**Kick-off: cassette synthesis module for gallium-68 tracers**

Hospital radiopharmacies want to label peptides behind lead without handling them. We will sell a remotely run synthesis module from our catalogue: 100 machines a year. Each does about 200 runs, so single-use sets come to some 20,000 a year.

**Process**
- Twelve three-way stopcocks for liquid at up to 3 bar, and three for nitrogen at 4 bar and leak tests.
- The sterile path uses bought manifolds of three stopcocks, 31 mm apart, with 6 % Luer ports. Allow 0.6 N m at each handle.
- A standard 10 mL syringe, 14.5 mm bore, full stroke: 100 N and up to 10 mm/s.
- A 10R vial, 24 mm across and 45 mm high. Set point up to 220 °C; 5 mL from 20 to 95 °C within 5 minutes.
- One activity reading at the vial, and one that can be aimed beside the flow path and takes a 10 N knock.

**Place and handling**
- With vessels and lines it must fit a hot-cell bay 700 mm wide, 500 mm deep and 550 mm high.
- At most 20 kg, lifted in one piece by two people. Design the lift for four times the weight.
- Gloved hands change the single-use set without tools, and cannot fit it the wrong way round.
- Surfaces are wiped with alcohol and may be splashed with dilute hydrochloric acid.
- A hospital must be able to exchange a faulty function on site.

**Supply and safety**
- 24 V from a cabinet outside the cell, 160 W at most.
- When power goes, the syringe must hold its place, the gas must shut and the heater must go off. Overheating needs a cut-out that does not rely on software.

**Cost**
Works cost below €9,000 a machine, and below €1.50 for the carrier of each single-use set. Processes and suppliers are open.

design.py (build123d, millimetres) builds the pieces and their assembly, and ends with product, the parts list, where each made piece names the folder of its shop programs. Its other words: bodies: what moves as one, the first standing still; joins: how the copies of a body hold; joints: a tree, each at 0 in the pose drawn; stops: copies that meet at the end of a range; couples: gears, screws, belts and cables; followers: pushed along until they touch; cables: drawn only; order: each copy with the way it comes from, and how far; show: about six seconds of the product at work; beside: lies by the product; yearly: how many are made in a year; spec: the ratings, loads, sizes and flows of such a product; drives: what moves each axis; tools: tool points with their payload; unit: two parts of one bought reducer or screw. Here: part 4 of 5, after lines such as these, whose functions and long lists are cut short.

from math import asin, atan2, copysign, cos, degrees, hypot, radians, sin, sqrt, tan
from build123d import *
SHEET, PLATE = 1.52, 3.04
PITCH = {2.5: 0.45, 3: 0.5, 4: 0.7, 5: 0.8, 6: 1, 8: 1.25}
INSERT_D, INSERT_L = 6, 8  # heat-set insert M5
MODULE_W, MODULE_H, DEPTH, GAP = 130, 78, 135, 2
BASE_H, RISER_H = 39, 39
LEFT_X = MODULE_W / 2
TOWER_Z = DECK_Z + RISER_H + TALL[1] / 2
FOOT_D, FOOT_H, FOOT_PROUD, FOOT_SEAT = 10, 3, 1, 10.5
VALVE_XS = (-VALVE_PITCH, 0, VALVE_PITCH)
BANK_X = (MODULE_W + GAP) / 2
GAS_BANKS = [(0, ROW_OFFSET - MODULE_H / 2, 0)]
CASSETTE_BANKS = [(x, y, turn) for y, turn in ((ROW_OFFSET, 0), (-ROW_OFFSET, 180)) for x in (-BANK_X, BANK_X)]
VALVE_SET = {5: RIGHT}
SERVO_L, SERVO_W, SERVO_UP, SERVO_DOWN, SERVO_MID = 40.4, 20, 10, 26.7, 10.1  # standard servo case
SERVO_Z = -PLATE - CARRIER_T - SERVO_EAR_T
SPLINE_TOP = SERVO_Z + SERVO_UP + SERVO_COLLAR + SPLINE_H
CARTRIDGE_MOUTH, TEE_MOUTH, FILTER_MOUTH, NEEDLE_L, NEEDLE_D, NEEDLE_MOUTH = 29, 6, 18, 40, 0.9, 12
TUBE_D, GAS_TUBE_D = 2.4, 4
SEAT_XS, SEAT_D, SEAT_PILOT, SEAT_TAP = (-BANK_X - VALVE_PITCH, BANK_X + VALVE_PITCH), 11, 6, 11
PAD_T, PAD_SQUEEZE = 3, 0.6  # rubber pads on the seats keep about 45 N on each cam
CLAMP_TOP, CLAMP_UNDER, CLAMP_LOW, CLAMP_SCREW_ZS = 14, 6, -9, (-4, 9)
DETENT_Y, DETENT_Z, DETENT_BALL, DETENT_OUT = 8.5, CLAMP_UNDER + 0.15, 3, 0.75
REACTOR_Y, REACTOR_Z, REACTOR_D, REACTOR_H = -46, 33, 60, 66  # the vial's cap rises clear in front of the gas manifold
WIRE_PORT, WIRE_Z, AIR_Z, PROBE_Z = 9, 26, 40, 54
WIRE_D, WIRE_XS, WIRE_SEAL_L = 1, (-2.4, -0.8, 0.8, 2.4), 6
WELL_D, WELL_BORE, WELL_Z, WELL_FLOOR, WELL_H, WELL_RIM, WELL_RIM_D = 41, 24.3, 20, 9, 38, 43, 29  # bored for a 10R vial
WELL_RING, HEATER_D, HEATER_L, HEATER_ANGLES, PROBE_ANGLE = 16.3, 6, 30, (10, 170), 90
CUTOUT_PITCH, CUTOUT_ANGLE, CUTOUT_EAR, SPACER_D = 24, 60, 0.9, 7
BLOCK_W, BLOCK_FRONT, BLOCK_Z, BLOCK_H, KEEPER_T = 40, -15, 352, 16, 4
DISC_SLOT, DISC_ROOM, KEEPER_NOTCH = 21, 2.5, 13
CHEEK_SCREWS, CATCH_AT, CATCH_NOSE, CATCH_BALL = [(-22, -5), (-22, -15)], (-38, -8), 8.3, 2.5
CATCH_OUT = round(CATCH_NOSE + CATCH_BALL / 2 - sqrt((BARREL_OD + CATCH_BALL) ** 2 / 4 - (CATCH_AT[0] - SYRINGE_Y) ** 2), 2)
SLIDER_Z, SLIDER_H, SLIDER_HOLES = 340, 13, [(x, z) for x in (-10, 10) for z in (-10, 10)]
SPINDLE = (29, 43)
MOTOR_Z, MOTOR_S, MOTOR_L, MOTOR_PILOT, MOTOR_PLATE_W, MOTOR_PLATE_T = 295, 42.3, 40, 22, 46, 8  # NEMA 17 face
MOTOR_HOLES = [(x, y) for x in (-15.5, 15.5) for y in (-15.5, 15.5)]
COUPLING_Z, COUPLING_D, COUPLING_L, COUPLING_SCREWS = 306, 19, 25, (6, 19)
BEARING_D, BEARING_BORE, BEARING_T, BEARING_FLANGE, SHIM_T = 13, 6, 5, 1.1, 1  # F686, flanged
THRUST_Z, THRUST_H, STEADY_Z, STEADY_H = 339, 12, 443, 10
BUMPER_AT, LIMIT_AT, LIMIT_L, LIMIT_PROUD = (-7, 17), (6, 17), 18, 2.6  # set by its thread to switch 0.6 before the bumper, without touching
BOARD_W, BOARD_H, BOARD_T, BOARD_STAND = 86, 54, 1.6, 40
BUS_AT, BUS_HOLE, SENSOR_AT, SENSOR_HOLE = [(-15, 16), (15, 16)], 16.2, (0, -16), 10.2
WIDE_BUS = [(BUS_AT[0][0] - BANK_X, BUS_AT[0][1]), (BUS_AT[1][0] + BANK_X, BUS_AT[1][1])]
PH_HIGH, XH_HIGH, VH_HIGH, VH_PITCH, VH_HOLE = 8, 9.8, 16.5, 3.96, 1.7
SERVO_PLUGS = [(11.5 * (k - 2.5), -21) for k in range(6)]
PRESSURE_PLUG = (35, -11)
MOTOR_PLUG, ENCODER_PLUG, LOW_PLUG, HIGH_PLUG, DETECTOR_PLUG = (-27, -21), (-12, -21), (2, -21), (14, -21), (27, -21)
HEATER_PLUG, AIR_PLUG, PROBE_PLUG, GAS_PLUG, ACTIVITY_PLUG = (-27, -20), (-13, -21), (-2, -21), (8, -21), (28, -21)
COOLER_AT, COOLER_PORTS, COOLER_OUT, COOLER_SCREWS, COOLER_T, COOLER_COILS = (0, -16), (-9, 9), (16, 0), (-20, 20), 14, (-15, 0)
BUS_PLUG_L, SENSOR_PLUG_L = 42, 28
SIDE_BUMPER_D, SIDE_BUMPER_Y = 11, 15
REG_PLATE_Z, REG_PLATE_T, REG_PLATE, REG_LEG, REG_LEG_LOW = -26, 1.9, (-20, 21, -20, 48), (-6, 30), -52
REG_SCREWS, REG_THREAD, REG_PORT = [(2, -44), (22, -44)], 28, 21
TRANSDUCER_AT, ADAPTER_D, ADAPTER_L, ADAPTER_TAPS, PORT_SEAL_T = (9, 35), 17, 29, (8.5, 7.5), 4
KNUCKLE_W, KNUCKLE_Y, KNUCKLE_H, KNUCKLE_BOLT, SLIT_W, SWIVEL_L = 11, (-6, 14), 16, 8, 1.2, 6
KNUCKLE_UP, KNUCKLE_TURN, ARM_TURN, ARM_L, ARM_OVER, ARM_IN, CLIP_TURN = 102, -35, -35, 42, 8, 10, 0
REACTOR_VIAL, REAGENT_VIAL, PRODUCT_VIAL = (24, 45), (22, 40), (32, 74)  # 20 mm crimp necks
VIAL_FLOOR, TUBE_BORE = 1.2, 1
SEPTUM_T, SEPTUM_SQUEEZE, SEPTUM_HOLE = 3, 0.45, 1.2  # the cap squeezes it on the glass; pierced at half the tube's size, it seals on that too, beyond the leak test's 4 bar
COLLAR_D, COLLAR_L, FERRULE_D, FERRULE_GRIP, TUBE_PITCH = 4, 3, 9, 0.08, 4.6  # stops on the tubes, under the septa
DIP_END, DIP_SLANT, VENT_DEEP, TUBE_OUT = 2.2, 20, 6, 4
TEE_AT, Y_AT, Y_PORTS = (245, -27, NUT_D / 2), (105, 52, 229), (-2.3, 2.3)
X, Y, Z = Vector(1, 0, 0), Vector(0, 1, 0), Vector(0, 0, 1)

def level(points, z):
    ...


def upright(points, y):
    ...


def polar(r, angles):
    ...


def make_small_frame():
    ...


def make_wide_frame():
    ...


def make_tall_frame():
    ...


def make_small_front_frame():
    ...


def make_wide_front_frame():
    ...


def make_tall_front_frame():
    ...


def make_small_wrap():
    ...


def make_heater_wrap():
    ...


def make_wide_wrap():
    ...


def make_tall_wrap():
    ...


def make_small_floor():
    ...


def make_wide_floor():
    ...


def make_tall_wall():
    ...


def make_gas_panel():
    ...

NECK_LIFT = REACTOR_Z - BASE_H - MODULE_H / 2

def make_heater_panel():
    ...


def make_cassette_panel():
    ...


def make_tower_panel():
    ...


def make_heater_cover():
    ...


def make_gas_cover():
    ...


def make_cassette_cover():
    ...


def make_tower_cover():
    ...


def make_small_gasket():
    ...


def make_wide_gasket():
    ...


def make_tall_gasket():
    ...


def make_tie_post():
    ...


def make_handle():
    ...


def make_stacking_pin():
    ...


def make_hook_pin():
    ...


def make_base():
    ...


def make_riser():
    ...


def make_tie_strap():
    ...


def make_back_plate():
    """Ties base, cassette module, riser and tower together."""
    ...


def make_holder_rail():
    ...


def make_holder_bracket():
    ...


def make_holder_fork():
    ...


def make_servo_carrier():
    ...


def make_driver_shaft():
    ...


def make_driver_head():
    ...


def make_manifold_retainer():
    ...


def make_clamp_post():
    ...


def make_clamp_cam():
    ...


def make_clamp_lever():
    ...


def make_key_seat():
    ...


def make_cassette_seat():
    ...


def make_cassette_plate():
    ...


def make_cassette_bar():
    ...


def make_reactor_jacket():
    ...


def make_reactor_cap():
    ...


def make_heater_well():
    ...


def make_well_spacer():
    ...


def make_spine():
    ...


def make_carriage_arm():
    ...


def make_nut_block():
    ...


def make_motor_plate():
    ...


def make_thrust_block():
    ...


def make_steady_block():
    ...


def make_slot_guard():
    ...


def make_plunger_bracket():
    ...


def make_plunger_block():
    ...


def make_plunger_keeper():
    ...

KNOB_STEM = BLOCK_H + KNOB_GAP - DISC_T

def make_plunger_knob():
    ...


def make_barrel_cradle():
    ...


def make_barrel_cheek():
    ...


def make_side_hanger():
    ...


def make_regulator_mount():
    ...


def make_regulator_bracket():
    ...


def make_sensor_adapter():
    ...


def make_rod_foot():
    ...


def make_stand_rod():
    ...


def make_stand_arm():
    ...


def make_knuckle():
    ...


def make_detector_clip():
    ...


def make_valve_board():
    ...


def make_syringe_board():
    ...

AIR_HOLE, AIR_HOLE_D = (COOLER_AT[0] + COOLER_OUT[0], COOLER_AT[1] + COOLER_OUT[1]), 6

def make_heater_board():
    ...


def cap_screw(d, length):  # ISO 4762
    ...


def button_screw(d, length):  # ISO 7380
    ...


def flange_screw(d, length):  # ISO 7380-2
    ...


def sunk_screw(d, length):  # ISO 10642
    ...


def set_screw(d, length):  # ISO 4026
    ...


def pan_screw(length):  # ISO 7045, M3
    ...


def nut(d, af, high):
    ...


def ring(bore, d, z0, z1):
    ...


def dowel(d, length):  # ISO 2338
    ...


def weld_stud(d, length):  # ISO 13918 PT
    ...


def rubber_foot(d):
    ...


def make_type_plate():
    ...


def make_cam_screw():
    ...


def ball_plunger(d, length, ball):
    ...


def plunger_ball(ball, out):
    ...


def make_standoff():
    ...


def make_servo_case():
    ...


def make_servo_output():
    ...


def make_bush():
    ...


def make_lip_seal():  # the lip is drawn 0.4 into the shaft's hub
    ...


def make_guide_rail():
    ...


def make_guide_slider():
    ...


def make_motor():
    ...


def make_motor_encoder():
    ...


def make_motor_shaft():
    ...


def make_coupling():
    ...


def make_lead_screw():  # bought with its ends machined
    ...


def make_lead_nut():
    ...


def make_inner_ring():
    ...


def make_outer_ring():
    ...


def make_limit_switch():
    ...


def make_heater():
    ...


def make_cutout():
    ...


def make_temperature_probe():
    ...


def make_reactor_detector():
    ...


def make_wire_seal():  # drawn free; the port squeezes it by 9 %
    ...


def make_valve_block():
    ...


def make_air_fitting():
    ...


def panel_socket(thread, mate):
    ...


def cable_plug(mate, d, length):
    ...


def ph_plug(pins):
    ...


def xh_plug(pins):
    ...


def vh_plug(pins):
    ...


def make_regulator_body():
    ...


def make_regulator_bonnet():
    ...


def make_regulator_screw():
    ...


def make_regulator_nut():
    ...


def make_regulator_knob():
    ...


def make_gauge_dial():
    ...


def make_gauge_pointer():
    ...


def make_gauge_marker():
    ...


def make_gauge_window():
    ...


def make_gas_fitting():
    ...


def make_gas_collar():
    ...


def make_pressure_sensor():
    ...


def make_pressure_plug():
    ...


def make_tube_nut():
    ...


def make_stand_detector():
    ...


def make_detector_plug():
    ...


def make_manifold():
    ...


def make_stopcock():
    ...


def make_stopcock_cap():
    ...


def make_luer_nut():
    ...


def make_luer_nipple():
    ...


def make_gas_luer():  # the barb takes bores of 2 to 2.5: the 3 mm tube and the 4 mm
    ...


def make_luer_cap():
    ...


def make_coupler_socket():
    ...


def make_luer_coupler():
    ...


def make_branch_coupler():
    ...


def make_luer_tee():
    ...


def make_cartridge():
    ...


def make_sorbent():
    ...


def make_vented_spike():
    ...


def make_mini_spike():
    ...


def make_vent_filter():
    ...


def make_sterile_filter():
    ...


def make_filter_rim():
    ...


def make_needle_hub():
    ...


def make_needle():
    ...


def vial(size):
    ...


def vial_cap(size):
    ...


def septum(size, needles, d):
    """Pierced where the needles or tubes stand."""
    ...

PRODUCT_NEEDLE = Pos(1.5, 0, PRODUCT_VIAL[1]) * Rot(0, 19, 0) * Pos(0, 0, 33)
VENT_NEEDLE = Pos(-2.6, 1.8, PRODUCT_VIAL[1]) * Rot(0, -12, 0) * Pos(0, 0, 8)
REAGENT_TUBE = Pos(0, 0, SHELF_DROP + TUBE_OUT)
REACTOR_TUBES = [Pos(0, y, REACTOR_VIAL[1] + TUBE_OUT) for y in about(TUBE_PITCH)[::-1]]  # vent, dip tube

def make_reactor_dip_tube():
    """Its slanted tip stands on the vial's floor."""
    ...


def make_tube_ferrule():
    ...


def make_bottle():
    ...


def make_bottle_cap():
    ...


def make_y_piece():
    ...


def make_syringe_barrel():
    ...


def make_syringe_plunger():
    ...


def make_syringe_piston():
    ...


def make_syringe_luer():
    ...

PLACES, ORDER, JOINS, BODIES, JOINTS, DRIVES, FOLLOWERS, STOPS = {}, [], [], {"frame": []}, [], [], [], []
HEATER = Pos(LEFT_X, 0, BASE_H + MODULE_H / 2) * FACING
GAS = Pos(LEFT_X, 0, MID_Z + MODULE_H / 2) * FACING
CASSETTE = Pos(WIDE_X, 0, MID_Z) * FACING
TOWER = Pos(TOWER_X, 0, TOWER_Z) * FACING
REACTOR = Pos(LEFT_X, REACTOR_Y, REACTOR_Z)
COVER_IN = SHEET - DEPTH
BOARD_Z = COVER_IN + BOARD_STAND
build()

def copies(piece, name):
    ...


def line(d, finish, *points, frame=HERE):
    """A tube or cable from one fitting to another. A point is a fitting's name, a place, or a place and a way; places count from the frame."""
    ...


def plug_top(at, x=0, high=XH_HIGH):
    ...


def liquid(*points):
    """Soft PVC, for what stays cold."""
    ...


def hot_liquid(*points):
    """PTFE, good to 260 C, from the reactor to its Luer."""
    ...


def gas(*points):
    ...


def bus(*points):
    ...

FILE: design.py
def service_loop(plug, x=0, runs=2, reach=26, r=4.5, high=XH_HIGH):
    """Slack that is folded to and fro before a plug, so that the cover can lie behind its housing while the leads are plugged in."""
    (px, py, top), down = plug_top(plug, x, high)
    folds = []
    for k in range(runs - 1, 0, -1):
        side, z = 1 if k % 2 else -1, top + 2 * r * k
        folds += [((px, side * reach, z + r), Y * side), ((px, side * (reach + r), z), -Z), ((px, side * reach, z - r), -Y * side)]
    return folds + [((px, py + r, top + r), -Y), ((px, py, top), down)]


def servo_leads(frame, bank, first, x, plugs, runs, reach):
    side, leads = -1 if bank[2] else 1, []
    for k, plug in enumerate(plugs):
        turn = (bank[0] + VALVE_XS[k], bank[1] - side * (SERVO_L / 2 - SERVO_MID + 5), SERVO_Z - SERVO_DOWN - 1)
        loop = service_loop(plug, x, runs, reach, 4.1)
        (_, _, z), way = loop[0]
        leads.append(line(1.3, "red plastic", f"servo {first + k}", (turn, -Z), ((turn[0], turn[1] + (turn[2] - z) * way.Y, z), way), *loop, frame=frame))
    return leads


def socket_wires(frame, sockets):
    """Flat tails with a turn of slack, so that a board lifts off its standoffs before it is unplugged."""
    tails, low, top = [], 12 - DEPTH, BOARD_Z - VH_HIGH
    for x, y in sockets:
        out, z = X if x > 0 else -X, (low + top) / 2
        turn = [((x + out.X * u, y + v, z), way) for u, v, way in ((0, -6.5, -Y), (8, -14.5, out), (16, -6.5, Y), (16, 6.5, Y), (8, 14.5, -out), (0, 6.5, -Y))]
        tails.append(line(2, "black rubber", ((x, y, low), Z), *turn, ((x, y, top), Z), frame=frame))
    return tails


def sensor_wire(frame, plug):
    (x, y), edge = SENSOR_AT, -BOARD_H / 2 - 5
    return line(2, "grey plastic", ((x, y, 12 - DEPTH), Z), ((x + 6, edge, -98), (0.2, 0, 1)), ((x + 11, edge, -80), (0.3, 0, 1)), (plug[0] - 3, (edge + plug[1]) / 2, -68), plug_top(plug, high=PH_HIGH), frame=frame)


def pot_wire(start, x, plug, high=VH_HIGH):
    """From under the well, up the jacket's lobe, through the seal in its neck and on to the board."""
    inside = line(WIRE_D, "#d8d0b8 plastic", *start, ((x, 24.5, 20), (0, 1, 1.8)), ((x, 34, WIRE_Z), Y), ((x, 9 - REACTOR_Y, WIRE_Z), Y), frame=REACTOR)
    behind = line(WIRE_D, "#d8d0b8 plastic", ((plug[0], -10, -38), (0, 1, -0.6)), *service_loop(plug, runs=4, high=high), frame=HEATER)
    return {**inside, "through": inside["through"] + behind["through"]}


def coil_lead(x, plug):
    edge = -BOARD_H / 2 - 5
    return line(1.5, "black rubber", ((COOLER_AT[0] + x, COOLER_AT[1] - 6.5, COVER_IN + 22), -Y), ((COOLER_AT[0] + x, edge, -101), Z), ((plug[0], edge, -81), Z), ((plug[0], edge + 5.5, -75), Y),
                plug_top(plug), frame=HEATER)


HEATER_X, HEATER_Y = polar(WELL_RING, HEATER_ANGLES)[0]
TAB_X, TAB_Y = polar(9.5, [CUTOUT_ANGLE - 90])[0]
LINK_X, LINK_Y = BANK_X - BUS_AT[1][0], BUS_AT[1][1]
Y_X, Y_Y, Y_Z = Y_AT
COOLER_OUTSIDE = [((LEFT_X + x, DEPTH - SHEET + 16.7, BASE_H + MODULE_H / 2 + COOLER_AT[1]), Y) for x in COOLER_PORTS]

# Supply: the cabinet outside the hot cell gives two rails on the purple bus cable (3 x 1.5 mm2 and a screened RS-485 pair), with their return. Its plugs bear 12 A.
#   24 V drives, behind a 10 A breaker: cut by the cabinet's stop button and its contactor; a fuse on each board. Heaters, valves, stepper and one stalled servo take 6.1 A.
#   24 V logic, 0.5 A: each board makes 5 V from it for its controller, its RS-485 driver and its sensors. The screen earths the housings.
# Bus: cabinet, cassette module, gas module, heater module, tower, terminator; inside, a flat five-core tail joins each socket to its board.
# Servos V1 to V15 (6 V, 2.3 A at stall, moved one after another): three valve boards, each with a 6 V 3 A converter; a flat three-core lead each.
#   Its third core is a two-way serial line: each servo reports its angle and load, and the syringe waits until every stopcock has answered from its place.
# Stepper (24 V, 2.3 ohm and 4 mH a phase): a TMC2226 on the syringe board, by a four-core cable. Its encoder (5 V): a four-core cable to that board.
#   The driver chops with a fast decay in every cycle, so it holds a small current at standstill too. Its reference cannot pass 0.56 A a phase, which stalls at 150 N.
#   The controller sets 0.2 A for the 10 mL syringe and for moves without one: it stalls at 53 N, which is 3 bar after the piston's friction.
#   That current is trimmed on each machine against its pressure sensor. The rotor's lag on the encoder shows the load rise, and at the stall the plunger backs off.
# Limit switches (24 V logic): a three-core cable each to the syringe board. No axis has a brake: the screw locks itself.
# Cartridge heaters (24 V, 2 x 50 W, 4.2 A): two transistors in series on the heater board, each tried alone before a run. One regulates; a watchdog holds the other on
#   only while the controller beats, which it does up to 10 K over the set point. Behind them a latching cut-out in the feed opens at 240 C: 20 K over the top setting, 20 K under the PTFE's limit.
# Cooling and test gas valves (24 V 2 W each, shut without current, so the stop button closes the gas): a transistor each there.
# Pt1000: a bridge on that board, read to 0.13 K. The reactor's activity sensor: an analogue input there.
# Pressure sensor (5 V): grey cable to the gas module's sensor socket and board. Stand detector (5 V): white cable to the tower's socket and board.
# Plugs on the boards: the 5 V sensors and the encoder take PH (2 mm pitch), all that carries 6 V or 24 V takes XH or VH. Like plugs on a board have like pins.
# Gas (nitrogen, 4 bar): hot cell's wall, valve block; from there to the reactor's jacket, and by the Y piece to V3 and through the regulator to V2.
#   V1 leads to the pressure sensor. The gas manifold's open right end is its vent. Its capped left end is the test port:
#   there the operator plugs the mounted cassette's waste line for the leak test, or the used filter.
# Liquid: both rows form a ring through the two cartridges. The reactor vents into the waste bottle, and that through its cap.
#   The reactor's two lines are PTFE from the vial to their Luers. The others are PVC: the batch is blown down to 50 C before it is drawn into them.
CABLES = [
    bus((424, 215, 429), (431, 215, 374), (413, 215, 303), (367, 215, 234), (314, 222, 180), (250, 232, 140), (200, 222, 133), "cassette bus 1"),
    bus("cassette bus 2", ((376, 220, 112), (0.9, 0.3, -0.2)), ((408, 240, 144), (-0.2, 0.2, 1)), (378, 246, 177), (321, 250, 212), (229, 260, 230), (142, 268, 204), (87, 272, 160), ((52, 240, 150), (-0.3, -1, 0.2)), "gas bus 1"),
    bus("gas bus 2", ((65, 225, 133), (-0.35, 0, -1)), "heater bus 1"),
    bus("heater bus 2", (78, 246, 100), (87, 286, 139), (145, 290, 184), (180, 266, 270), (182, 236, 345), "tower bus 1"),
    line(3.5, "#d9d6c6 plastic", "pressure plug", ((3, 102, 220), (0.1, 1, -0.3)), (6, 132, 205), (22, 156, 186), (40, 190, 152), (59, 186, 141), "gas sensor"),
    line(3, "white plastic", "detector", (440, 66, 202), ((455, 66, 180), -Z), ((449, 55, 168), (-0.5, -1, 0)), ((441, 45, 181), (-0.2, 0, 1)), (432, 48, 210), (414, 66, 236), (398, 90, 249), (355, 140, 273), (303, 170, 291),
         (230, 192, 270), (150, 196, 226), (124, 194, 250), (134, 194, 292), (180, 192, 330), "tower sensor"),
    *socket_wires(HEATER, BUS_AT), *socket_wires(GAS, BUS_AT), *socket_wires(CASSETTE, WIDE_BUS), *socket_wires(TOWER, BUS_AT),
    line(2, "black rubber", ((-LINK_X, LINK_Y, BOARD_Z - VH_HIGH), -Z), ((17 - LINK_X, LINK_Y, BOARD_Z - VH_HIGH - 17), X), ((LINK_X - 17, LINK_Y, BOARD_Z - VH_HIGH - 17), X),
         ((LINK_X, LINK_Y, BOARD_Z - VH_HIGH), Z), frame=CASSETTE),
    *servo_leads(GAS, GAS_BANKS[0], 1, 0, SERVO_PLUGS[::2], 4, 26),
    *(lead for k, bank in enumerate(CASSETTE_BANKS) for lead in servo_leads(CASSETTE, bank, 4 + 3 * k, bank[0], SERVO_PLUGS[k // 2 :: 2], 3, 52)),
    sensor_wire(GAS, PRESSURE_PLUG),
    sensor_wire(TOWER, DETECTOR_PLUG),
    line(3, "black rubber", ((SPINDLE[0] - MOTOR_S / 2 - 4, MOTOR_Z - MOTOR_L + 4 - TOWER_Z, -SPINDLE[1]), -X), ((-22, -66, -50), Y), *service_loop(MOTOR_PLUG, reach=60, r=10), frame=TOWER),
    line(2.5, "grey plastic", ((SPINDLE[0] - 19, MOTOR_Z - MOTOR_L - 6.5 - TOWER_Z, -SPINDLE[1]), -X), ((-12, -82, -58), Y), *service_loop(ENCODER_PLUG, reach=60, r=8, high=PH_HIGH), frame=TOWER),
    line(2, "black rubber", "Thrust block", ((24, -28, -60), -X), ((2, -8, -57), Y), *service_loop(LOW_PLUG, reach=80, r=8), frame=TOWER),
    line(2, "black rubber", "Steady block", ((35, 114.2, -67), -Z), ((35, 107, -74.2), -Y), ((42, 20, -74), -Y), ((35, 13, -74), -X), ((28, 20, -74), Y), ((28, 70, -74), Y), ((21, 77, -74), -X), ((14, 70, -74), -Y),
         ((14, -13, -74), -Y), plug_top(HIGH_PLUG), frame=TOWER),
    line(WIRE_D, "#d8d0b8 plastic", ((HEATER_X + 1, HEATER_Y, WELL_Z), -Z), ((TAB_X + 1.3, TAB_Y - 0.7, 6.6), (-0.9, -0.3, -0.3)), frame=REACTOR),
    line(WIRE_D, "#d8d0b8 plastic", ((-HEATER_X - 1, HEATER_Y, WELL_Z), -Z), (-12, -6, 11), ((0, -10.4, 7), X), ((TAB_X - 1.2, TAB_Y - 2.1, 6.6), (0.7, 0.7, 0)), frame=REACTOR),
    pot_wire([((1.2 - TAB_X, 2.1 - TAB_Y, 6.6), (0.8, 0.6, 0)), (-1.5, 16, 10)], WIRE_XS[1], (HEATER_PLUG[0] - 2, HEATER_PLUG[1])),
    pot_wire([((HEATER_X - 1, HEATER_Y, WELL_Z), -Z), (11.5, 2.5, 13), (8, 8, 11.5), (3, 17, 12)], WIRE_XS[3], (HEATER_PLUG[0] + 2.6, HEATER_PLUG[1])),
    pot_wire([((1 - HEATER_X, HEATER_Y, WELL_Z), -Z), (-11.5, 2.5, 13), (-7, 7.5, 12), (0.8, 16, 11.5)], WIRE_XS[2], (HEATER_PLUG[0] + 1.4, HEATER_PLUG[1])),
    pot_wire([((*polar(WELL_RING, [PROBE_ANGLE])[0], WELL_Z - 4), -Z), ((-1.2, 19.6, 12.6), (-0.4, 1, 0)), ((-2.4, 23, 16.2), (0, 0.3, 1))], WIRE_XS[0], PROBE_PLUG, PH_HIGH),
    line(2, "white plastic", ((0, PROBE_Z + NECK_LIFT, -27), -Z), ((7, -4, -43), (0.7, -0.7, -0.3)), ((21, -14, -48), (0.8, -0.6, -0.2)), *service_loop(ACTIVITY_PLUG, runs=3, r=6.5, high=PH_HIGH), frame=HEATER),
    *map(coil_lead, COOLER_COILS, (AIR_PLUG, GAS_PLUG)),
    line(GAS_TUBE_D, "#3f86ad plastic", ((0, AIR_Z + NECK_LIFT, -16.7), -Z), ((16, -6, -33), X), ((29, -6, -33), X), ((44, 9, -36), Y), ((30, 23, -42), (-1, 0, -0.3)), ((16, 8, -50), (0, -1, -0.4)),
         ((*AIR_HOLE, -78), -Z), ((*AIR_HOLE, COVER_IN + COOLER_T + 16.7), -Z), frame=HEATER),
    line(GAS_TUBE_D, "#e8ece0 plastic", (430, 165, 446), (367, 165, 399), (300, 165, 374), (252, 162, 335), (242, 158, 260), (232, 160, 120), (190, 185, 45), (90, 205, 32), ((58, 190, 50), (-0.3, -0.8, 0.6)),
         (COOLER_OUTSIDE[0][0], -Y)),  # gas from the hot cell's wall

    line(GAS_TUBE_D, "#d5d8c8 plastic", COOLER_OUTSIDE[1], (96, 196, 84), (112, 186, 160), (124, 146, 222), (120, 100, 256), ((110, 68, 262), (-0.4, -1, 0)), ((Y_X, Y_Y, Y_Z + 16), -Z)),
    gas("regulator in", (-103, 45, 208), (-131, 45, 171), (-125, 42, 137), (-94, 36, 123), (-66, 32, 130), (-44, 31, 148), (-30, 31, 171), (-24, 14, 195), (-9, 2, 212), (40, 6, 212), (80, 24, 206), (98, 42, 210), ((Y_X + Y_PORTS[0], Y_Y, Y_Z), Z)),
    gas("regulator out", (9, 41, 230), (31, 25, 251), (53, 0, 241), (63, -20, 210), "V2"),
    gas(((Y_X + Y_PORTS[1], Y_Y, Y_Z), -Z), (105, 34, 209), (100, -4, 207), "V3"),
    line(3, "#8fb4c0 plastic", "V1", ((22, -25, 186), -X), (6, -16, 179), (-7, 0, 161), (-15, 16, 140), ((-27, 29, 130), (-1, 0.4, 0)), "pressure port"),
    liquid("syringe", (210, -38, 217), (235, -42, 214), (250, -44, 201), (234, -40, 190), (211, -33, 198), "V5"),
    liquid("V4", (174, -33, 196), (186, -43, 182), (194, -47, 152), "reagent"),
    liquid("V6", (232, -28, 213), (259, -24, 260), (303, -10, 288), (354, 10, 265), (398, 25, 252), (458, 40, 238)),  # to the generator, which is the site's
    hot_liquid("reactor out", (77, -50, 148), (117, -52, 192), (173, -54, 218), (231, -56, 222), (280, -66, 206), "bottle needle"),
    hot_liquid("reactor in", (81, -57, 153), (127, -59, 194), (173, -62, 198), (221, -60, 175), (254, -52, 119), (247, -46, 64), (208, -38, 25), (176, -30, 30), "V10"),
    liquid("branch", (250, -62, 174), (238, -66, 156), (255, -62, 102), (256, -44, 54), (240, -32, 35), "V12"),
    liquid("V11", (196, -27, 24), "tee left"),
    liquid("tee right", (294, -27, 17), "V13"),
    liquid("tee front", (238, -110, 1.5), (208, -131, 1.5), (168, -98, 6), (140, -82, 62), (155, -78, 117), (207, -72, 172), (264, -72, 207), (302, -76, 190), "bottle"),
    liquid("upper left", (107, -38, 141), (92, -32, 122), ((87, -21, 101), (-0.1, 0, -1)), "lower left"),
    liquid("upper right", (444, -27, 143), (462, -27, 120), (455, -27, 96), "lower right"),
    liquid("filter", (384, -120, 165), (419, -110, 148), (441, -100, 99), (428, -90, 25), (388, -90, 2), (364, -45, 14), "V15"),
]


if __name__ == "__main__":
    assembly = Compound(children=[
        *copies(make_small_frame(), "Small frame"),  # Small frame
        *copies(make_wide_frame(), "Wide frame"),  # Wide frame
        *copies(make_tall_frame(), "Tall frame"),  # Tall frame
        *copies(make_small_front_frame(), "Small front frame"),  # Small front frame
        *copies(make_wide_front_frame(), "Wide front frame"),  # Wide front frame
        *copies(make_tall_front_frame(), "Tall front frame"),  # Tall front frame
        *copies(make_small_wrap(), "Small wrap"),  # Small wrap
        *copies(make_heater_wrap(), "Heater wrap"),  # Heater wrap
        *copies(make_wide_wrap(), "Wide wrap"),  # Wide wrap
        *copies(make_tall_wrap(), "Tall wrap"),  # Tall wrap
        *copies(make_small_floor(), "Small floor"),  # Small floor
        *copies(make_wide_floor(), "Wide floor"),  # Wide floor
        *copies(make_tall_wall(), "Tall wall"),  # Tall wall
        *copies(make_gas_panel(), "Gas panel"),  # Gas panel
        *copies(make_heater_panel(), "Heater panel"),  # Heater panel
        *copies(make_cassette_panel(), "Cassette panel"),  # Cassette panel
        *copies(make_tower_panel(), "Tower panel"),  # Tower panel
        *copies(make_heater_cover(), "Heater cover"),  # Heater cover
        *copies(make_gas_cover(), "Gas cover"),  # Gas cover
        *copies(make_cassette_cover(), "Cassette cover"),  # Cassette cover
        *copies(make_tower_cover(), "Tower cover"),  # Tower cover
        *copies(make_small_gasket(), "Small gasket"),  # Small gasket
        *copies(make_wide_gasket(), "Wide gasket"),  # Wide gasket
        *copies(make_tall_gasket(), "Tall gasket"),  # Tall gasket
        *copies(make_tie_post(), "Tie post"),  # Tie post
        *copies(make_handle(), "Handle"),  # Handle
        *copies(make_stacking_pin(), "Stacking pin"),  # Stacking pin
        *copies(make_hook_pin(), "Hook pin"),  # Hook pin
        *copies(make_base(), "Base"),  # Base
        *copies(make_riser(), "Riser"),  # Riser
        *copies(make_tie_strap(), "Tie strap"),  # Tie strap
        *copies(make_back_plate(), "Back plate"),  # Back plate
        *copies(make_holder_rail(), "Holder rail"),  # Holder rail
        *copies(make_holder_bracket(), "Holder bracket"),  # Holder bracket
        *copies(make_holder_fork(), "Holder fork"),  # Holder fork
        *copies(make_servo_carrier(), "Servo carrier"),  # Servo carrier
        *copies(make_driver_shaft(), "Driver shaft"),  # Driver shaft
        *copies(make_driver_head(), "Driver head"),  # Driver head
        *copies(make_manifold_retainer(), "Manifold retainer"),  # Manifold retainer
        *copies(make_clamp_post(), "Clamp post"),  # Clamp post
        *copies(make_clamp_cam(), "Clamp cam"),  # Clamp cam
        *copies(make_clamp_lever(), "Clamp lever"),  # Clamp lever
        *copies(make_key_seat(), "Key seat"),  # Key seat
        *copies(make_cassette_seat(), "Cassette seat"),  # Cassette seat
        *copies(make_cassette_plate(), "Cassette plate"),  # Cassette plate
        *copies(make_cassette_bar(), "Cassette bar"),  # Cassette bar
        *copies(make_reactor_jacket(), "Reactor jacket"),  # Reactor jacket
        *copies(make_reactor_cap(), "Reactor cap"),  # Reactor cap
        *copies(make_heater_well(), "Heater well"),  # Heater well
        *copies(make_well_spacer(), "Well spacer"),  # Well spacer
        *copies(make_spine(), "Spine"),  # Spine
        *copies(make_carriage_arm(), "Carriage arm"),  # Carriage arm
        *copies(make_nut_block(), "Nut block"),  # Nut block
        *copies(make_motor_plate(), "Motor plate"),  # Motor plate
        *copies(make_thrust_block(), "Thrust block"),  # Thrust block
        *copies(make_steady_block(), "Steady block"),  # Steady block
        *copies(make_slot_guard(), "Slot guard"),  # Slot guard
        *copies(make_plunger_bracket(), "Plunger bracket"),  # Plunger bracket
        *copies(make_plunger_block(), "Plunger block"),  # Plunger block
        *copies(make_plunger_keeper(), "Plunger keeper"),  # Plunger keeper
        *copies(make_plunger_knob(), "Plunger knob"),  # Plunger knob
        *copies(make_barrel_cradle(), "Barrel cradle"),  # Barrel cradle
        *copies(make_barrel_cheek(), "Barrel cheek"),  # Barrel cheek
        *copies(make_side_hanger(), "Side hanger"),  # Side hanger
        *copies(make_regulator_mount(), "Regulator mount"),  # Regulator mount
        *copies(make_regulator_bracket(), "Regulator bracket"),  # Regulator bracket
        *copies(make_sensor_adapter(), "Sensor adapter"),  # Sensor adapter
        *copies(make_rod_foot(), "Rod foot"),  # Rod foot
        *copies(make_stand_rod(), "Stand rod"),  # Stand rod
        *copies(make_stand_arm(), "Stand arm"),  # Stand arm
        *copies(make_knuckle(), "Knuckle"),  # Knuckle
        *copies(make_detector_clip(), "Detector clip"),  # Detector clip
        *copies(make_valve_board(), "Valve board"),  # Valve board
        *copies(make_syringe_board(), "Syringe board"),  # Syringe board
        *copies(make_heater_board(), "Heater board"),  # Heater board
        *copies(cap_screw(2.5, 8), "Cap screw M2.5x8"),  # Cap screw M2.5x8
        *copies(cap_screw(2.5, 10), "Cap screw M2.5x10"),  # Cap screw M2.5x10
        *copies(cap_screw(3, 5), "Cap screw M3x5"),  # Cap screw M3x5
        *copies(cap_screw(3, 8), "Cap screw M3x8"),  # Cap screw M3x8
        *copies(cap_screw(3, 10), "Cap screw M3x10"),  # Cap screw M3x10
        *copies(cap_screw(3, 12), "Cap screw M3x12"),  # Cap screw M3x12
        *copies(cap_screw(3, 16), "Cap screw M3x16"),  # Cap screw M3x16
        *copies(cap_screw(4, 10), "Cap screw M4x10"),  # Cap screw M4x10
        *copies(cap_screw(4, 12), "Cap screw M4x12"),  # Cap screw M4x12
        *copies(cap_screw(4, 20), "Cap screw M4x20"),  # Cap screw M4x20
        *copies(cap_screw(4, 35), "Cap screw M4x35"),  # Cap screw M4x35
        *copies(button_screw(3, 6), "Button screw M3x6"),  # Button screw M3x6
        *copies(button_screw(4, 8), "Button screw M4x8"),  # Button screw M4x8
        *copies(button_screw(4, 10), "Button screw M4x10"),  # Button screw M4x10
        *copies(flange_screw(3, 4), "Flange screw M3x4"),  # Flange screw M3x4
        *copies(flange_screw(4, 10), "Flange screw M4x10"),  # Flange screw M4x10
        *copies(flange_screw(4, 12), "Flange screw M4x12"),  # Flange screw M4x12
        *copies(flange_screw(4, 16), "Flange screw M4x16"),  # Flange screw M4x16
        *copies(sunk_screw(3, 8), "Sunk screw M3x8"),  # Sunk screw M3x8
        *copies(sunk_screw(3, 10), "Sunk screw M3x10"),  # Sunk screw M3x10
        *copies(sunk_screw(3, 12), "Sunk screw M3x12"),  # Sunk screw M3x12
        *copies(sunk_screw(3, 14), "Plastics screw 3x14"),  # Plastics screw 3x14
        *copies(sunk_screw(3, 25), "Sunk screw M3x25"),  # Sunk screw M3x25
        *copies(set_screw(3, 6), "Set screw M3x6"),  # Set screw M3x6
        *copies(set_screw(4, 5), "Set screw M4x5"),  # Set screw M4x5
        *copies(weld_stud(3, 8), "Weld stud M3x8"),  # Weld stud M3x8
        *copies(weld_stud(3, 20), "Weld stud M3x20"),  # Weld stud M3x20
        *copies(weld_stud(4, 12), "Weld stud M4x12"),  # Weld stud M4x12
        *copies(pan_screw(10), "Pan screw M3x10"),  # Pan screw M3x10
        *copies(pan_screw(12), "Pan screw M3x12"),  # Pan screw M3x12
        *copies(pan_screw(25), "Pan screw M3x25"),  # Pan screw M3x25
        *copies(dowel(3, 8), "Dowel 3x8"),  # Dowel 3x8
        *copies(dowel(3, 10), "Dowel 3x10"),  # Dowel 3x10
        *copies(dowel(6, 12), "Dowel 6x12"),  # Dowel 6x12
        *copies(nut(3, 5.5, 2.4), "Nut M3"),  # Nut M3
        *copies(nut(4, 7, 3.2), "Nut M4"),  # Nut M4
        *copies(nut(5, 8, 2.5), "Thin nut M5"),  # Thin nut M5
        *copies(nut(6, 10, 3), "Thin nut M6"),  # Thin nut M6
        *copies(nut(5, 8, 2.5), "Switch nut"),  # Switch nut
        *copies(ring(3.2, 7, 0, 0.5), "Washer M3"),  # Washer M3
        *copies(ring(4.3, 9, 0, 0.8), "Washer M4"),  # Washer M4
        *copies(ring(5, INSERT_D, -INSERT_L, 0), "Insert M5x8"),  # Insert M5x8
        *copies(make_wire_seal(), "Wire seal"),  # Wire seal
        *copies(ring(3, 8, 0, PORT_SEAL_T), "Port seal"),  # Port seal
        *copies(ring(SEAT_PILOT - 0.2, SEAT_D, 0, PAD_T), "Seat pad"),  # Seat pad
        *copies(ring(BEARING_BORE + 0.05, 8, 0, SHIM_T), "Shim"),  # Shim
        *copies(ring(4.3, 8, 0, SWIVEL_L), "Swivel spacer"),  # Swivel spacer
        *copies(rubber_foot(FOOT_D), "Foot"),  # Foot
        *copies(rubber_foot(8), "Bumper"),  # Bumper
        *copies(rubber_foot(SIDE_BUMPER_D), "Side bumper"),  # Side bumper
        *copies(make_type_plate(), "Type plate"),  # Type plate
        *copies(make_cam_screw(), "Cam screw"),  # Cam screw
        *copies(ball_plunger(5, 12, DETENT_BALL), "Cam detent"),  # Cam detent
        *copies(plunger_ball(DETENT_BALL, DETENT_OUT), "Cam detent ball"),  # Cam detent ball
        *copies(ball_plunger(4, 9, CATCH_BALL), "Barrel catch"),  # Barrel catch
        *copies(plunger_ball(CATCH_BALL, CATCH_OUT), "Barrel catch ball"),  # Barrel catch ball
        *copies(make_standoff(), "Standoff"),  # Standoff
        *copies(make_servo_case(), "Servo"),  # Servo
        *copies(make_servo_output(), "Servo output"),  # Servo output
        *copies(make_bush(), "Bush"),  # Bush
        *copies(make_lip_seal(), "Lip seal"),  # Lip seal
        *copies(make_guide_rail(), "Guide rail"),  # Guide rail
        *copies(make_guide_slider(), "Guide slider"),  # Guide slider
        *copies(make_motor(), "Motor"),  # Motor
        *copies(make_motor_encoder(), "Motor encoder"),  # Motor encoder
        *copies(make_motor_shaft(), "Motor shaft"),  # Motor shaft
        *copies(make_coupling(), "Coupling"),  # Coupling
        *copies(make_lead_screw(), "Lead screw"),  # Lead screw
        *copies(make_lead_nut(), "Lead nut"),  # Lead nut
        *copies(make_inner_ring(), "Bearing inner ring"),  # Bearing inner ring
        *copies(make_outer_ring(), "Bearing outer ring"),  # Bearing outer ring
        *copies(make_limit_switch(), "Limit switch"),  # Limit switch
        *copies(make_heater(), "Cartridge heater"),  # Cartridge heater
        *copies(make_cutout(), "Thermal cut-out"),  # Thermal cut-out
        *copies(make_temperature_probe(), "Temperature probe"),  # Temperature probe
        *copies(make_reactor_detector(), "Reactor detector"),  # Reactor detector
        *copies(make_valve_block(), "Valve block"),  # Valve block
        *copies(make_air_fitting(), "Air fitting"),  # Air fitting
        *copies(panel_socket(16, 12), "Bus socket"),  # Bus socket
        *copies(nut(16, 19, 3), "Bus socket nut"),  # Bus socket nut
        *copies(panel_socket(10, 8), "Sensor socket"),  # Sensor socket
        *copies(nut(10, 13, 2.5), "Sensor socket nut"),  # Sensor socket nut
        *copies(cable_plug(12, 17, BUS_PLUG_L), "Bus cable plug"),  # Bus cable plug
        *copies(cable_plug(12, 15, 30), "Bus terminator"),  # Bus terminator
        *copies(cable_plug(8, 10, SENSOR_PLUG_L), "Sensor cable plug"),  # Sensor cable plug
        *copies(vh_plug(5), "Bus plug"),  # Bus plug
        *copies(vh_plug(2), "Heater plug"),  # Heater plug
        *copies(xh_plug(2), "Two-way plug"),  # Two-way plug
        *copies(xh_plug(3), "Three-way plug"),  # Three-way plug
        *copies(xh_plug(4), "Four-way plug"),  # Four-way plug
        *copies(ph_plug(2), "Two-way sensor plug"),  # Two-way sensor plug
        *copies(ph_plug(3), "Three-way sensor plug"),  # Three-way sensor plug
        *copies(ph_plug(4), "Four-way sensor plug"),  # Four-way sensor plug
        *copies(make_regulator_body(), "Regulator body"),  # Regulator body
        *copies(make_regulator_bonnet(), "Regulator bonnet"),  # Regulator bonnet
        *copies(make_regulator_screw(), "Regulator screw"),  # Regulator screw
        *copies(make_regulator_nut(), "Regulator nut"),  # Regulator nut
        *copies(make_regulator_knob(), "Regulator knob"),  # Regulator knob
        *copies(make_gauge_dial(), "Gauge dial"),  # Gauge dial
        *copies(make_gauge_pointer(), "Gauge pointer"),  # Gauge pointer
        *copies(make_gauge_marker(), "Gauge marker"),  # Gauge marker
        *copies(make_gauge_window(), "Gauge window"),  # Gauge window
        *copies(make_gas_fitting(), "Gas fitting"),  # Gas fitting
        *copies(make_gas_collar(), "Gas collar"),  # Gas collar
        *copies(make_pressure_sensor(), "Pressure sensor"),  # Pressure sensor
        *copies(make_pressure_plug(), "Pressure plug"),  # Pressure plug
        *copies(make_tube_nut(), "Tube nut"),  # Tube nut
        *copies(make_stand_detector(), "Stand detector"),  # Stand detector
        *copies(make_detector_plug(), "Detector plug"),  # Detector plug
        *copies(make_manifold(), "Manifold"),  # Manifold
        *copies(make_stopcock(), "Red stopcock"),  # Red stopcock
        *copies(make_stopcock(), "Yellow stopcock"),  # Yellow stopcock
        *copies(make_stopcock(), "Blue stopcock"),  # Blue stopcock
        *copies(make_stopcock_cap(), "Stopcock cap"),  # Stopcock cap
        *copies(make_luer_nut(), "Luer nut"),  # Luer nut
        *copies(make_luer_nipple(), "Luer nipple"),  # Luer nipple
        *copies(make_gas_luer(), "Gas Luer"),  # Gas Luer
        *copies(make_luer_cap(), "Luer cap"),  # Luer cap
        *copies(make_coupler_socket(), "Coupler socket"),  # Coupler socket
        *copies(make_luer_coupler(), "Luer coupler"),  # Luer coupler
        *copies(make_branch_coupler(), "Branch coupler"),  # Branch coupler
        *copies(make_luer_tee(), "Luer tee"),  # Luer tee
        *copies(make_cartridge(), "Cartridge"),  # Cartridge
        *copies(make_sorbent(), "Sorbent"),  # Sorbent
        *copies(make_vented_spike(), "Vented spike"),  # Vented spike
        *copies(make_mini_spike(), "Mini spike"),  # Mini spike
        *copies(make_vent_filter(), "Vent filter"),  # Vent filter
        *copies(make_sterile_filter(), "Sterile filter"),  # Sterile filter
        *copies(make_filter_rim(), "Filter rim"),  # Filter rim
        *copies(make_needle_hub(), "Needle hub"),  # Needle hub
        *copies(make_needle(), "Needle"),  # Needle
        *copies(vial(REACTOR_VIAL), "Reactor vial"),  # Reactor vial
        *copies(vial_cap(REACTOR_VIAL), "Reactor vial cap"),  # Reactor vial cap
        *copies(septum(REACTOR_VIAL, REACTOR_TUBES, SEPTUM_HOLE), "Reactor septum"),  # Reactor septum
        *copies(ring(TUBE_BORE, TUBE_D, -TUBE_OUT - VENT_DEEP, 0), "Reactor vent tube"),  # Reactor vent tube
        *copies(make_reactor_dip_tube(), "Reactor dip tube"),  # Reactor dip tube
        *copies(make_tube_ferrule(), "Tube ferrule"),  # Tube ferrule
        *copies(vial(REAGENT_VIAL), "Reagent vial"),  # Reagent vial
        *copies(vial_cap(REAGENT_VIAL), "Reagent cap"),  # Reagent cap
        *copies(septum(REAGENT_VIAL, [REAGENT_TUBE], SEPTUM_HOLE), "Reagent septum"),  # Reagent septum
        *copies(ring(TUBE_BORE, TUBE_D, DIP_END, REAGENT_TUBE.position.Z), "Dip tube"),  # Dip tube
        *copies(ring(TUBE_D + 0.05, COLLAR_D, -COLLAR_L, 0), "Stop collar"),  # Stop collar
        *copies(vial(PRODUCT_VIAL), "Product vial"),  # Product vial
        *copies(vial_cap(PRODUCT_VIAL), "Product cap"),  # Product cap
        *copies(septum(PRODUCT_VIAL, [PRODUCT_NEEDLE, VENT_NEEDLE], NEEDLE_D - 0.1), "Product septum"),  # Product septum
        *copies(make_bottle(), "Bottle"),  # Bottle
        *copies(make_bottle_cap(), "Bottle cap"),  # Bottle cap
        *copies(make_y_piece(), "Y piece"),  # Y piece
        *copies(make_syringe_barrel(), "Syringe barrel"),  # Syringe barrel
        *copies(make_syringe_plunger(), "Syringe plunger"),  # Syringe plunger
        *copies(make_syringe_piston(), "Syringe piston"),  # Syringe piston
        *copies(make_syringe_luer(), "Syringe Luer"),  # Syringe Luer
    ])


STAINLESS, ALUMINIUM, ACETAL, HOT_PLASTIC = "stainless steel 304", "aluminium 6061-T6", "acetal (POM)", "PPS-GF40"
BRIGHT, BLACK, BEIGE, WHITE, LUER_BLUE, MILKY = "stainless steel", "black plastic", "#cdbca4 plastic", "white plastic", "#1478d2 plastic", "#e9ebe8 plastic"
BLACK_ANODISED = "#1c1c1e anodised"


def made(material, finish, *names, **more):
    return {name: {"folder": name.lower().replace(" ", "_"), "material": material, "finish": finish, **more} for name in names}


def standard(norm, kind):
    return {name: {"bought": f"{norm} {name.split()[-1]}", "finish": BRIGHT} for name in PLACES if name.startswith(kind)}


def bought(what, material, finish, grams, threads=(), **more):
    return {"bought": what, "material": material, "finish": finish, "grams": grams, **({"threads": list(threads)} if threads else {}), **more}


def thread(male, d, at, way, length, pitch=None):
    return {"male": male, "d": d, "pitch": pitch or PITCH[d], "from": Vector(at), "to": Vector(at) + way * length}


def male(d, length, pitch=None, z=0):
    return [thread(True, d, (0, 0, z), -Z, length, pitch)]


def female(points, way, d, depth, pitch=None):
    return [thread(False, d, at, -way, depth, pitch) for at in points]


SERVO = "serial-bus servo 40 x 20, metal gears, 360 deg absolute encoder, reports angle and load, 2 N m, 6 V 2.3 A"
GUIDE = "profile rail and carriage miniature 12, long, 120 long, 3.72 kN"
MOTOR = "stepper motor NEMA 17, 0.42 N m, 1.5 A, 2.3 ohm, 4 mH, with 5 V encoder of 1000 lines"
LEAD_SCREW = "lead screw Tr8x1.5 with machined ends and polymer flange nut"
BEARING = "flanged ball bearing F686-2Z, 6 x 13 x 5"
CAM_DETENT, BARREL_CATCH = "ball plunger M5 x 12, slot, stainless, 6 to 12 N", "ball plunger M4 x 9, slot, stainless, with thread lock, 4 to 9 N"
REGULATOR_UNIT = "pressure regulator G1/8 with built-in gauge, 0 to 1 MPa"
GAS_FITTING = "push-in fitting G1/8 for 4 mm tube"
MANIFOLD = "sterile manifold of three three-way stopcocks, 6 % Luer"
TUBE_END = "male Luer-lock tube connector"
CARTRIDGE = "solid-phase extraction cartridge, Luer"
STERILE_FILTER = "sterile syringe filter 0.22 um, 33 mm"
CANNULA = "hypodermic needle 0.9 x 40"
SYRINGE_UNIT = "sterile Luer-lock syringe 10 mL"


def ways(**stopcocks):
    """The joints' values for these settings. The lower manifolds hang upside down, so left and right change places."""
    return {name: (-way % 360 if int(name[1:]) > 9 else way) - VALVE_SET.get(int(name[1:]), 0) for name, way in stopcocks.items()}


product = {
    "name": "Cassette radiopharmaceutical synthesizer",
    "yearly": 100,
    "pieces": {
        **made(STAINLESS, BRIGHT, *(f"{kind} {part}" for kind in ("Small", "Wide", "Tall") for part in ("frame", "front frame", "wrap")), "Heater wrap", "Small floor", "Wide floor", "Tall wall"),
        **made(STAINLESS, BRIGHT, *(f"{name} {part}" for name in ("Heater", "Gas", "Cassette", "Tower") for part in ("panel", "cover"))),
        **made(STAINLESS, BRIGHT, "Handle", "Stacking pin", "Hook pin", "Driver shaft", "Clamp lever", "Cassette seat", "Slot guard", "Plunger bracket", "Side hanger", "Stand rod", "Key seat", "Tie strap"),
        **made(STAINLESS, BRIGHT, "Stand arm", threads=[thread(True, 5, (0, 0, 0), Z, ARM_IN)]),
        **made("foam", "black rubber", "Small gasket", "Wide gasket", "Tall gasket"),  # against dust and wiping; the modules have no IP rating
        **made(ALUMINIUM, BLACK_ANODISED, "Base", "Riser", "Rod foot", "Back plate"),
        **made(ALUMINIUM, "aluminium", "Tie post", "Holder rail", "Holder bracket", "Servo carrier", "Spine", "Carriage arm", "Nut block", "Motor plate"),
        **made(ALUMINIUM, "aluminium", "Thrust block", threads=female([(*LIMIT_AT, 0)], -Z, 5, THRUST_H, 0.5)),
        **made(ALUMINIUM, "aluminium", "Steady block", threads=female([(*LIMIT_AT, 0)], -Z, 5, STEADY_H, 0.5)),
        **made(ALUMINIUM, "nickel", "Heater well"),
        **made(HOT_PLASTIC, BEIGE, "Holder fork", "Driver head", "Reactor jacket", "Reactor cap", "Well spacer", "Sensor adapter", "Knuckle"),
        **made(HOT_PLASTIC, BEIGE, "Detector clip", threads=female([(0, 0, 0)], Z, 5, ARM_IN)),
        **made(HOT_PLASTIC, BLACK, "Manifold retainer", "Clamp cam", "Plunger keeper", "Barrel cradle", "Barrel cheek"),  # acid splashes would attack acetal
        **made(HOT_PLASTIC, BLACK, "Clamp post", threads=female([(0, DETENT_Y, CLAMP_TOP)], Z, 5, CLAMP_TOP - CLAMP_UNDER)),
        **made(HOT_PLASTIC, BLACK, "Plunger block", threads=female([(0, 0, BLOCK_H)], Z, 8, BLOCK_H - DISC_ROOM)),
        **made(HOT_PLASTIC, BLACK, "Plunger knob", threads=[thread(True, 8, (0, 0, 0), Z, KNOB_STEM - 2.65)]),
        **made("ABS", WHITE, "Cassette plate", "Cassette bar"),
        **made("PVC", "#55555c plastic", "Regulator mount"),
        **made("steel DC01", "black paint", "Regulator bracket"),
        **made("FR4", "green", "Valve board", "Syringe board", "Heater board"),
        **standard("ISO4762", "Cap screw"),
        **standard("ISO7380", "Button screw"),
        **standard("ISO10642", "Sunk screw"),
        **standard("ISO7045", "Pan screw"),
        **standard("ISO4026", "Set screw"),
        **standard("ISO4032", "Nut M"),
        **standard("ISO7089", "Washer"),
        **standard("ISO2338", "Dowel"),
        **{f"Weld stud M{d}x{l}": bought(f"weld stud ISO 13918 PT M{d} x {l}, stainless", STAINLESS, BRIGHT, round(0.0065 * d * d * l, 1), [thread(True, d, (0, 0, 2), Z, l - 2)])
           for d, l in ((3, 8), (3, 20), (4, 12))},
        **{f"Flange screw M{d}x{l}": bought(f"flanged button head screw ISO 7380-2 M{d} x {l}, stainless", STAINLESS, BRIGHT, round(0.005 * d * d * (l + 2.5 * d), 1), male(d, l))
           for d, l in ((3, 4), (4, 10), (4, 12), (4, 16))},
        "Plastics screw 3x14": bought("countersunk thread-forming screw for plastics 3 x 14, stainless", STAINLESS, BRIGHT, 0.7, male(3, 12, -1.34, -2)),
        "Thin nut M5": {"bought": "ISO4035 M5", "finish": BRIGHT},
        "Thin nut M6": {"bought": "ISO4035 M6x0.75"},
        "Switch nut": {"bought": "ISO4035 M5x0.5"},
        "Insert M5x8": {"bought": "INSERT M5x8"},
        "Wire seal": bought("multi-wire seal for a 9 mm hole, 4 x 1 mm, silicone", "silicone", "#b5482f rubber", 0.5),
        "Port seal": bought("flat seal 3 x 8 x 4, FKM", "rubber FKM", "black rubber", 0.3),
        "Seat pad": bought("rubber washer 5.8 x 11 x 3, EPDM 50 Shore A", "rubber EPDM", "black rubber", 0.25),
        "Foot": {"bought": f"FOOT {FOOT_D}x{FOOT_H}"},
        "Bumper": {"bought": f"FOOT 8x{FOOT_H}"},
        "Side bumper": bought(f"self-adhesive bumper {SIDE_BUMPER_D} x {FOOT_H}", "rubber", "#74777c rubber", 0.3),
        "Type plate": bought("self-adhesive type plate 25.5 x 10.5, matt aluminium foil", "aluminium", "#c4c4c6 paint", 0.15),
        "Bearing inner ring": bought(BEARING, "bearing steel", "ground steel", 0.9),
        "Bearing outer ring": bought(BEARING, "bearing steel", "ground steel", 2.2),
        "Shim": bought("bearing spacer ring 6 x 8 x 1", "mild steel", "steel", 0.2),
        "Swivel spacer": bought("spacer sleeve 4.3 x 8 x 6, stainless", STAINLESS, BRIGHT, 1.7),
        "Cam screw": bought("shoulder screw 6 x 12, M5, ISO 7379, stainless", STAINLESS, BRIGHT, 6.5, male(5, 7.1, z=-2.4)),
        "Cam detent": bought(CAM_DETENT, STAINLESS, BRIGHT, 1.4, male(5, 12)),
        "Cam detent ball": bought(CAM_DETENT, "stainless steel 420", BRIGHT, 0.11),
        "Barrel catch": bought(BARREL_CATCH, STAINLESS, BRIGHT, 0.7, male(4, 9)),
        "Barrel catch ball": bought(BARREL_CATCH, "stainless steel 420", BRIGHT, 0.06),
        "Standoff": bought("hexagon standoff M3 x 40, tapped both ends", "brass", "nickel", 7.5, female([(0, 0, 0)], -Z, 3, 8) + female([(0, 0, BOARD_STAND)], Z, 3, 8)),
        "Servo": bought(SERVO, "pa6, glass-filled", BLACK, 58.8),
        "Servo output": bought(SERVO, "brass", "brass", 1.2, female([(0, 0, SPLINE_TOP - SERVO_Z)], Z, 3, 4.8)),
        "Bush": bought("flanged polymer plain bearing 12 x 14 x 9", "acetal (POM)", "dark grey plastic", 0.8),
        "Lip seal": bought("axial lip seal ring 20 mm, FKM", "rubber FKM", "black rubber", 0.2),
        "Guide rail": bought(GUIDE, "bearing steel", "ground steel", 78),
        "Guide slider": bought(GUIDE, "bearing steel", "ground steel", 54, female(upright(SLIDER_HOLES, SLIDER_H), Y, 3, 3.5)),
        "Motor": bought(MOTOR, "steel", "black paint", 275, female(level(MOTOR_HOLES, 0), Z, 3, 4.5)),
        "Motor encoder": bought(MOTOR, "PBT-GF30", BLACK, 12),
        "Motor shaft": bought(MOTOR, "steel", "ground steel", 5),
        "Coupling": bought("beam coupling 19 x 25, bores 5, relieved between the hubs, with set-screw threads", ALUMINIUM, "aluminium", 16, female([(0, COUPLING_D / 2, z) for z in COUPLING_SCREWS], Y, 3, 7)),
        "Lead screw": bought(LEAD_SCREW, STAINLESS, BRIGHT, 42, male(6, 5, 0.75, -1.5)),
        "Lead nut": bought(LEAD_SCREW, ACETAL, "#d8c9a0 plastic", 2.5),
        "Limit switch": bought("inductive proximity switch M5 x 0.5, steel face, 1 mm on all metals, NPN, 24 V 10 mA", STAINLESS, BRIGHT, 4, male(5, LIMIT_L, 0.5)),
        "Cartridge heater": bought("cartridge heater 6 x 30, 24 V 50 W", STAINLESS, BRIGHT, 5),
        "Thermal cut-out": bought("bimetal thermal cut-out 240 C, latching, with manual reset, ceramic, 10 A", "ceramic", "#e6e0d2 plastic", 6),
        "Temperature probe": bought("Pt1000 screw-in temperature sensor M4", STAINLESS, BRIGHT, 2, male(4, 10)),
        "Reactor detector": bought("shielded PIN-diode activity sensor M10 x 1, 5 V", "tungsten", BRIGHT, 38, male(10, 8.5, 1)),
        "Valve block": bought("block of two 2/2 solenoid valves M5 with one inlet, normally shut, 24 V 2 W each", ALUMINIUM, "aluminium", 55,
                              female([(x, 0, 0) for x in COOLER_PORTS], -Z, 5, 5) + female([(x, 0, 0) for x in COOLER_SCREWS], -Z, 3, 6) + female([(*COOLER_OUT, COOLER_T)], Z, 5, 5)),
        "Air fitting": bought("push-in fitting M5 for 4 mm tube", "brass", "nickel", 4, male(5, 4)),
        "Bus socket": bought("panel socket M12 hybrid, 5 poles, 12 A, IP67", "brass", "nickel", 15, male(16, 9, 1.5) + female([(0, 0, 4)], Z, 12, 9, 1)),
        "Bus socket nut": bought("panel nut M16 x 1.5", "brass", "nickel", 3, female([(0, 0, 3)], Z, 16, 3, 1.5)),
        "Sensor socket": bought("panel socket M8, 3 poles, IP67", "brass", "nickel", 6, male(10, 9, 1) + female([(0, 0, 4)], Z, 8, 9, 1)),
        "Sensor socket nut": bought("panel nut M10 x 1", "brass", "nickel", 1.5, female([(0, 0, 2.5)], Z, 10, 2.5, 1)),
        "Bus cable plug": bought("cable plug M12 hybrid, 5 poles, 12 A", "brass", "nickel", 28, male(12, 8.5, 1)),
        "Bus terminator": bought("terminating plug M12 hybrid, 120 ohm", "brass", "nickel", 16, male(12, 8.5, 1)),
        "Sensor cable plug": bought("cable plug M8, 3 poles", "brass", BLACK, 7, male(8, 8.5, 1)),
        "Bus plug": bought("keyed board connector VH, 5 poles, 10 A", "PA6", WHITE, 2.5),
        "Heater plug": bought("keyed board connector VH, 2 poles, 10 A", "PA6", WHITE, 1.1),
        **{f"{word}-way plug": bought(f"keyed board connector XH, {poles} poles, 3 A", "PA6", WHITE, 0.2 * poles) for word, poles in (("Two", 2), ("Three", 3), ("Four", 4))},
        **{f"{word}-way sensor plug": bought(f"keyed board connector PH, {poles} poles, 2 A", "PA6", WHITE, 0.1 * poles) for word, poles in (("Two", 2), ("Three", 3), ("Four", 4))},
        "Regulator body": bought(REGULATOR_UNIT, "aluminium A380", "#cfc9bb paint", 120, [t for side in (-1, 1) for t in female([(side * REG_PORT, 0, 0)], X * side, 9.73, 8, 0.907)]),
        "Regulator bonnet": bought(REGULATOR_UNIT, ACETAL, BLACK, 22, male(REG_THREAD, 13, 1, REG_PLATE_Z)),
        "Regulator knob": bought(REGULATOR_UNIT, ACETAL, BLACK, 8),
        "Regulator screw": bought(REGULATOR_UNIT, "steel", BRIGHT, 0.3),
        "Gauge dial": bought(REGULATOR_UNIT, "aluminium", "white paint", 1),
        "Gauge pointer": bought(REGULATOR_UNIT, "aluminium", "black paint", 0.1),
        "Gauge marker": bought(REGULATOR_UNIT, ACETAL, "#2f9a55 plastic", 0.01),
        "Gauge window": bought(REGULATOR_UNIT, "PC", "clear", 0.45),
        "Regulator nut": bought("regulator panel nut M28 x 1", ACETAL, BLACK, 5, female([(0, 0, REG_PLATE_Z - REG_PLATE_T)], Z, REG_THREAD, 10, 1)),
        "Gas fitting": bought(GAS_FITTING, "brass", "brass", 9, male(9.73, 6, 0.907)),
        "Gas collar": bought(GAS_FITTING, ACETAL, "#dcd8cc plastic", 0.4),
        "Pressure sensor": bought("pressure sensor 0 to 10 bar, M10 x 1, 5 V", "stainless steel 316", BRIGHT, 60, male(10, 9, 1)),
        "Pressure plug": bought("angled sensor plug M12, 3 poles", "PA6", BLACK, 14),
        "Tube nut": bought("finger-tight tube nut M6 with ferrule, polypropylene", "PP", "#b01e28 plastic", 0.8, male(6, 6)),
        "Stand detector": bought("shielded PIN-diode activity sensor 12 x 56, 5 V", "tungsten", BRIGHT, 70),
        "Detector plug": bought("push-pull sensor plug, 3 poles", "brass", "nickel", 7),
        "Manifold": bought(MANIFOLD, "PC", "clear", 10),
        **{f"{colour} stopcock": bought(MANIFOLD, "HDPE", f"{code} plastic", 1.5) for colour, code in (("Red", "#d81e28"), ("Yellow", "#f0c014"), ("Blue", "#1478c8"))},
        "Stopcock cap": bought(MANIFOLD, "PP", MILKY, 0.1),
        "Luer nut": bought(TUBE_END, "PP", LUER_BLUE, 0.9),

        "Luer nipple": bought(TUBE_END, "PP", MILKY, 0.3),
        "Gas Luer": bought("male Luer-lock barb for tube of 2 to 2.5 mm bore", "PP", MILKY, 0.8),
        "Luer cap": bought("male Luer-lock cap", "PP", MILKY, 0.7),
        "Coupler socket": bought("male Luer-lock connector with bond socket 3.2", "PC", MILKY, 1),
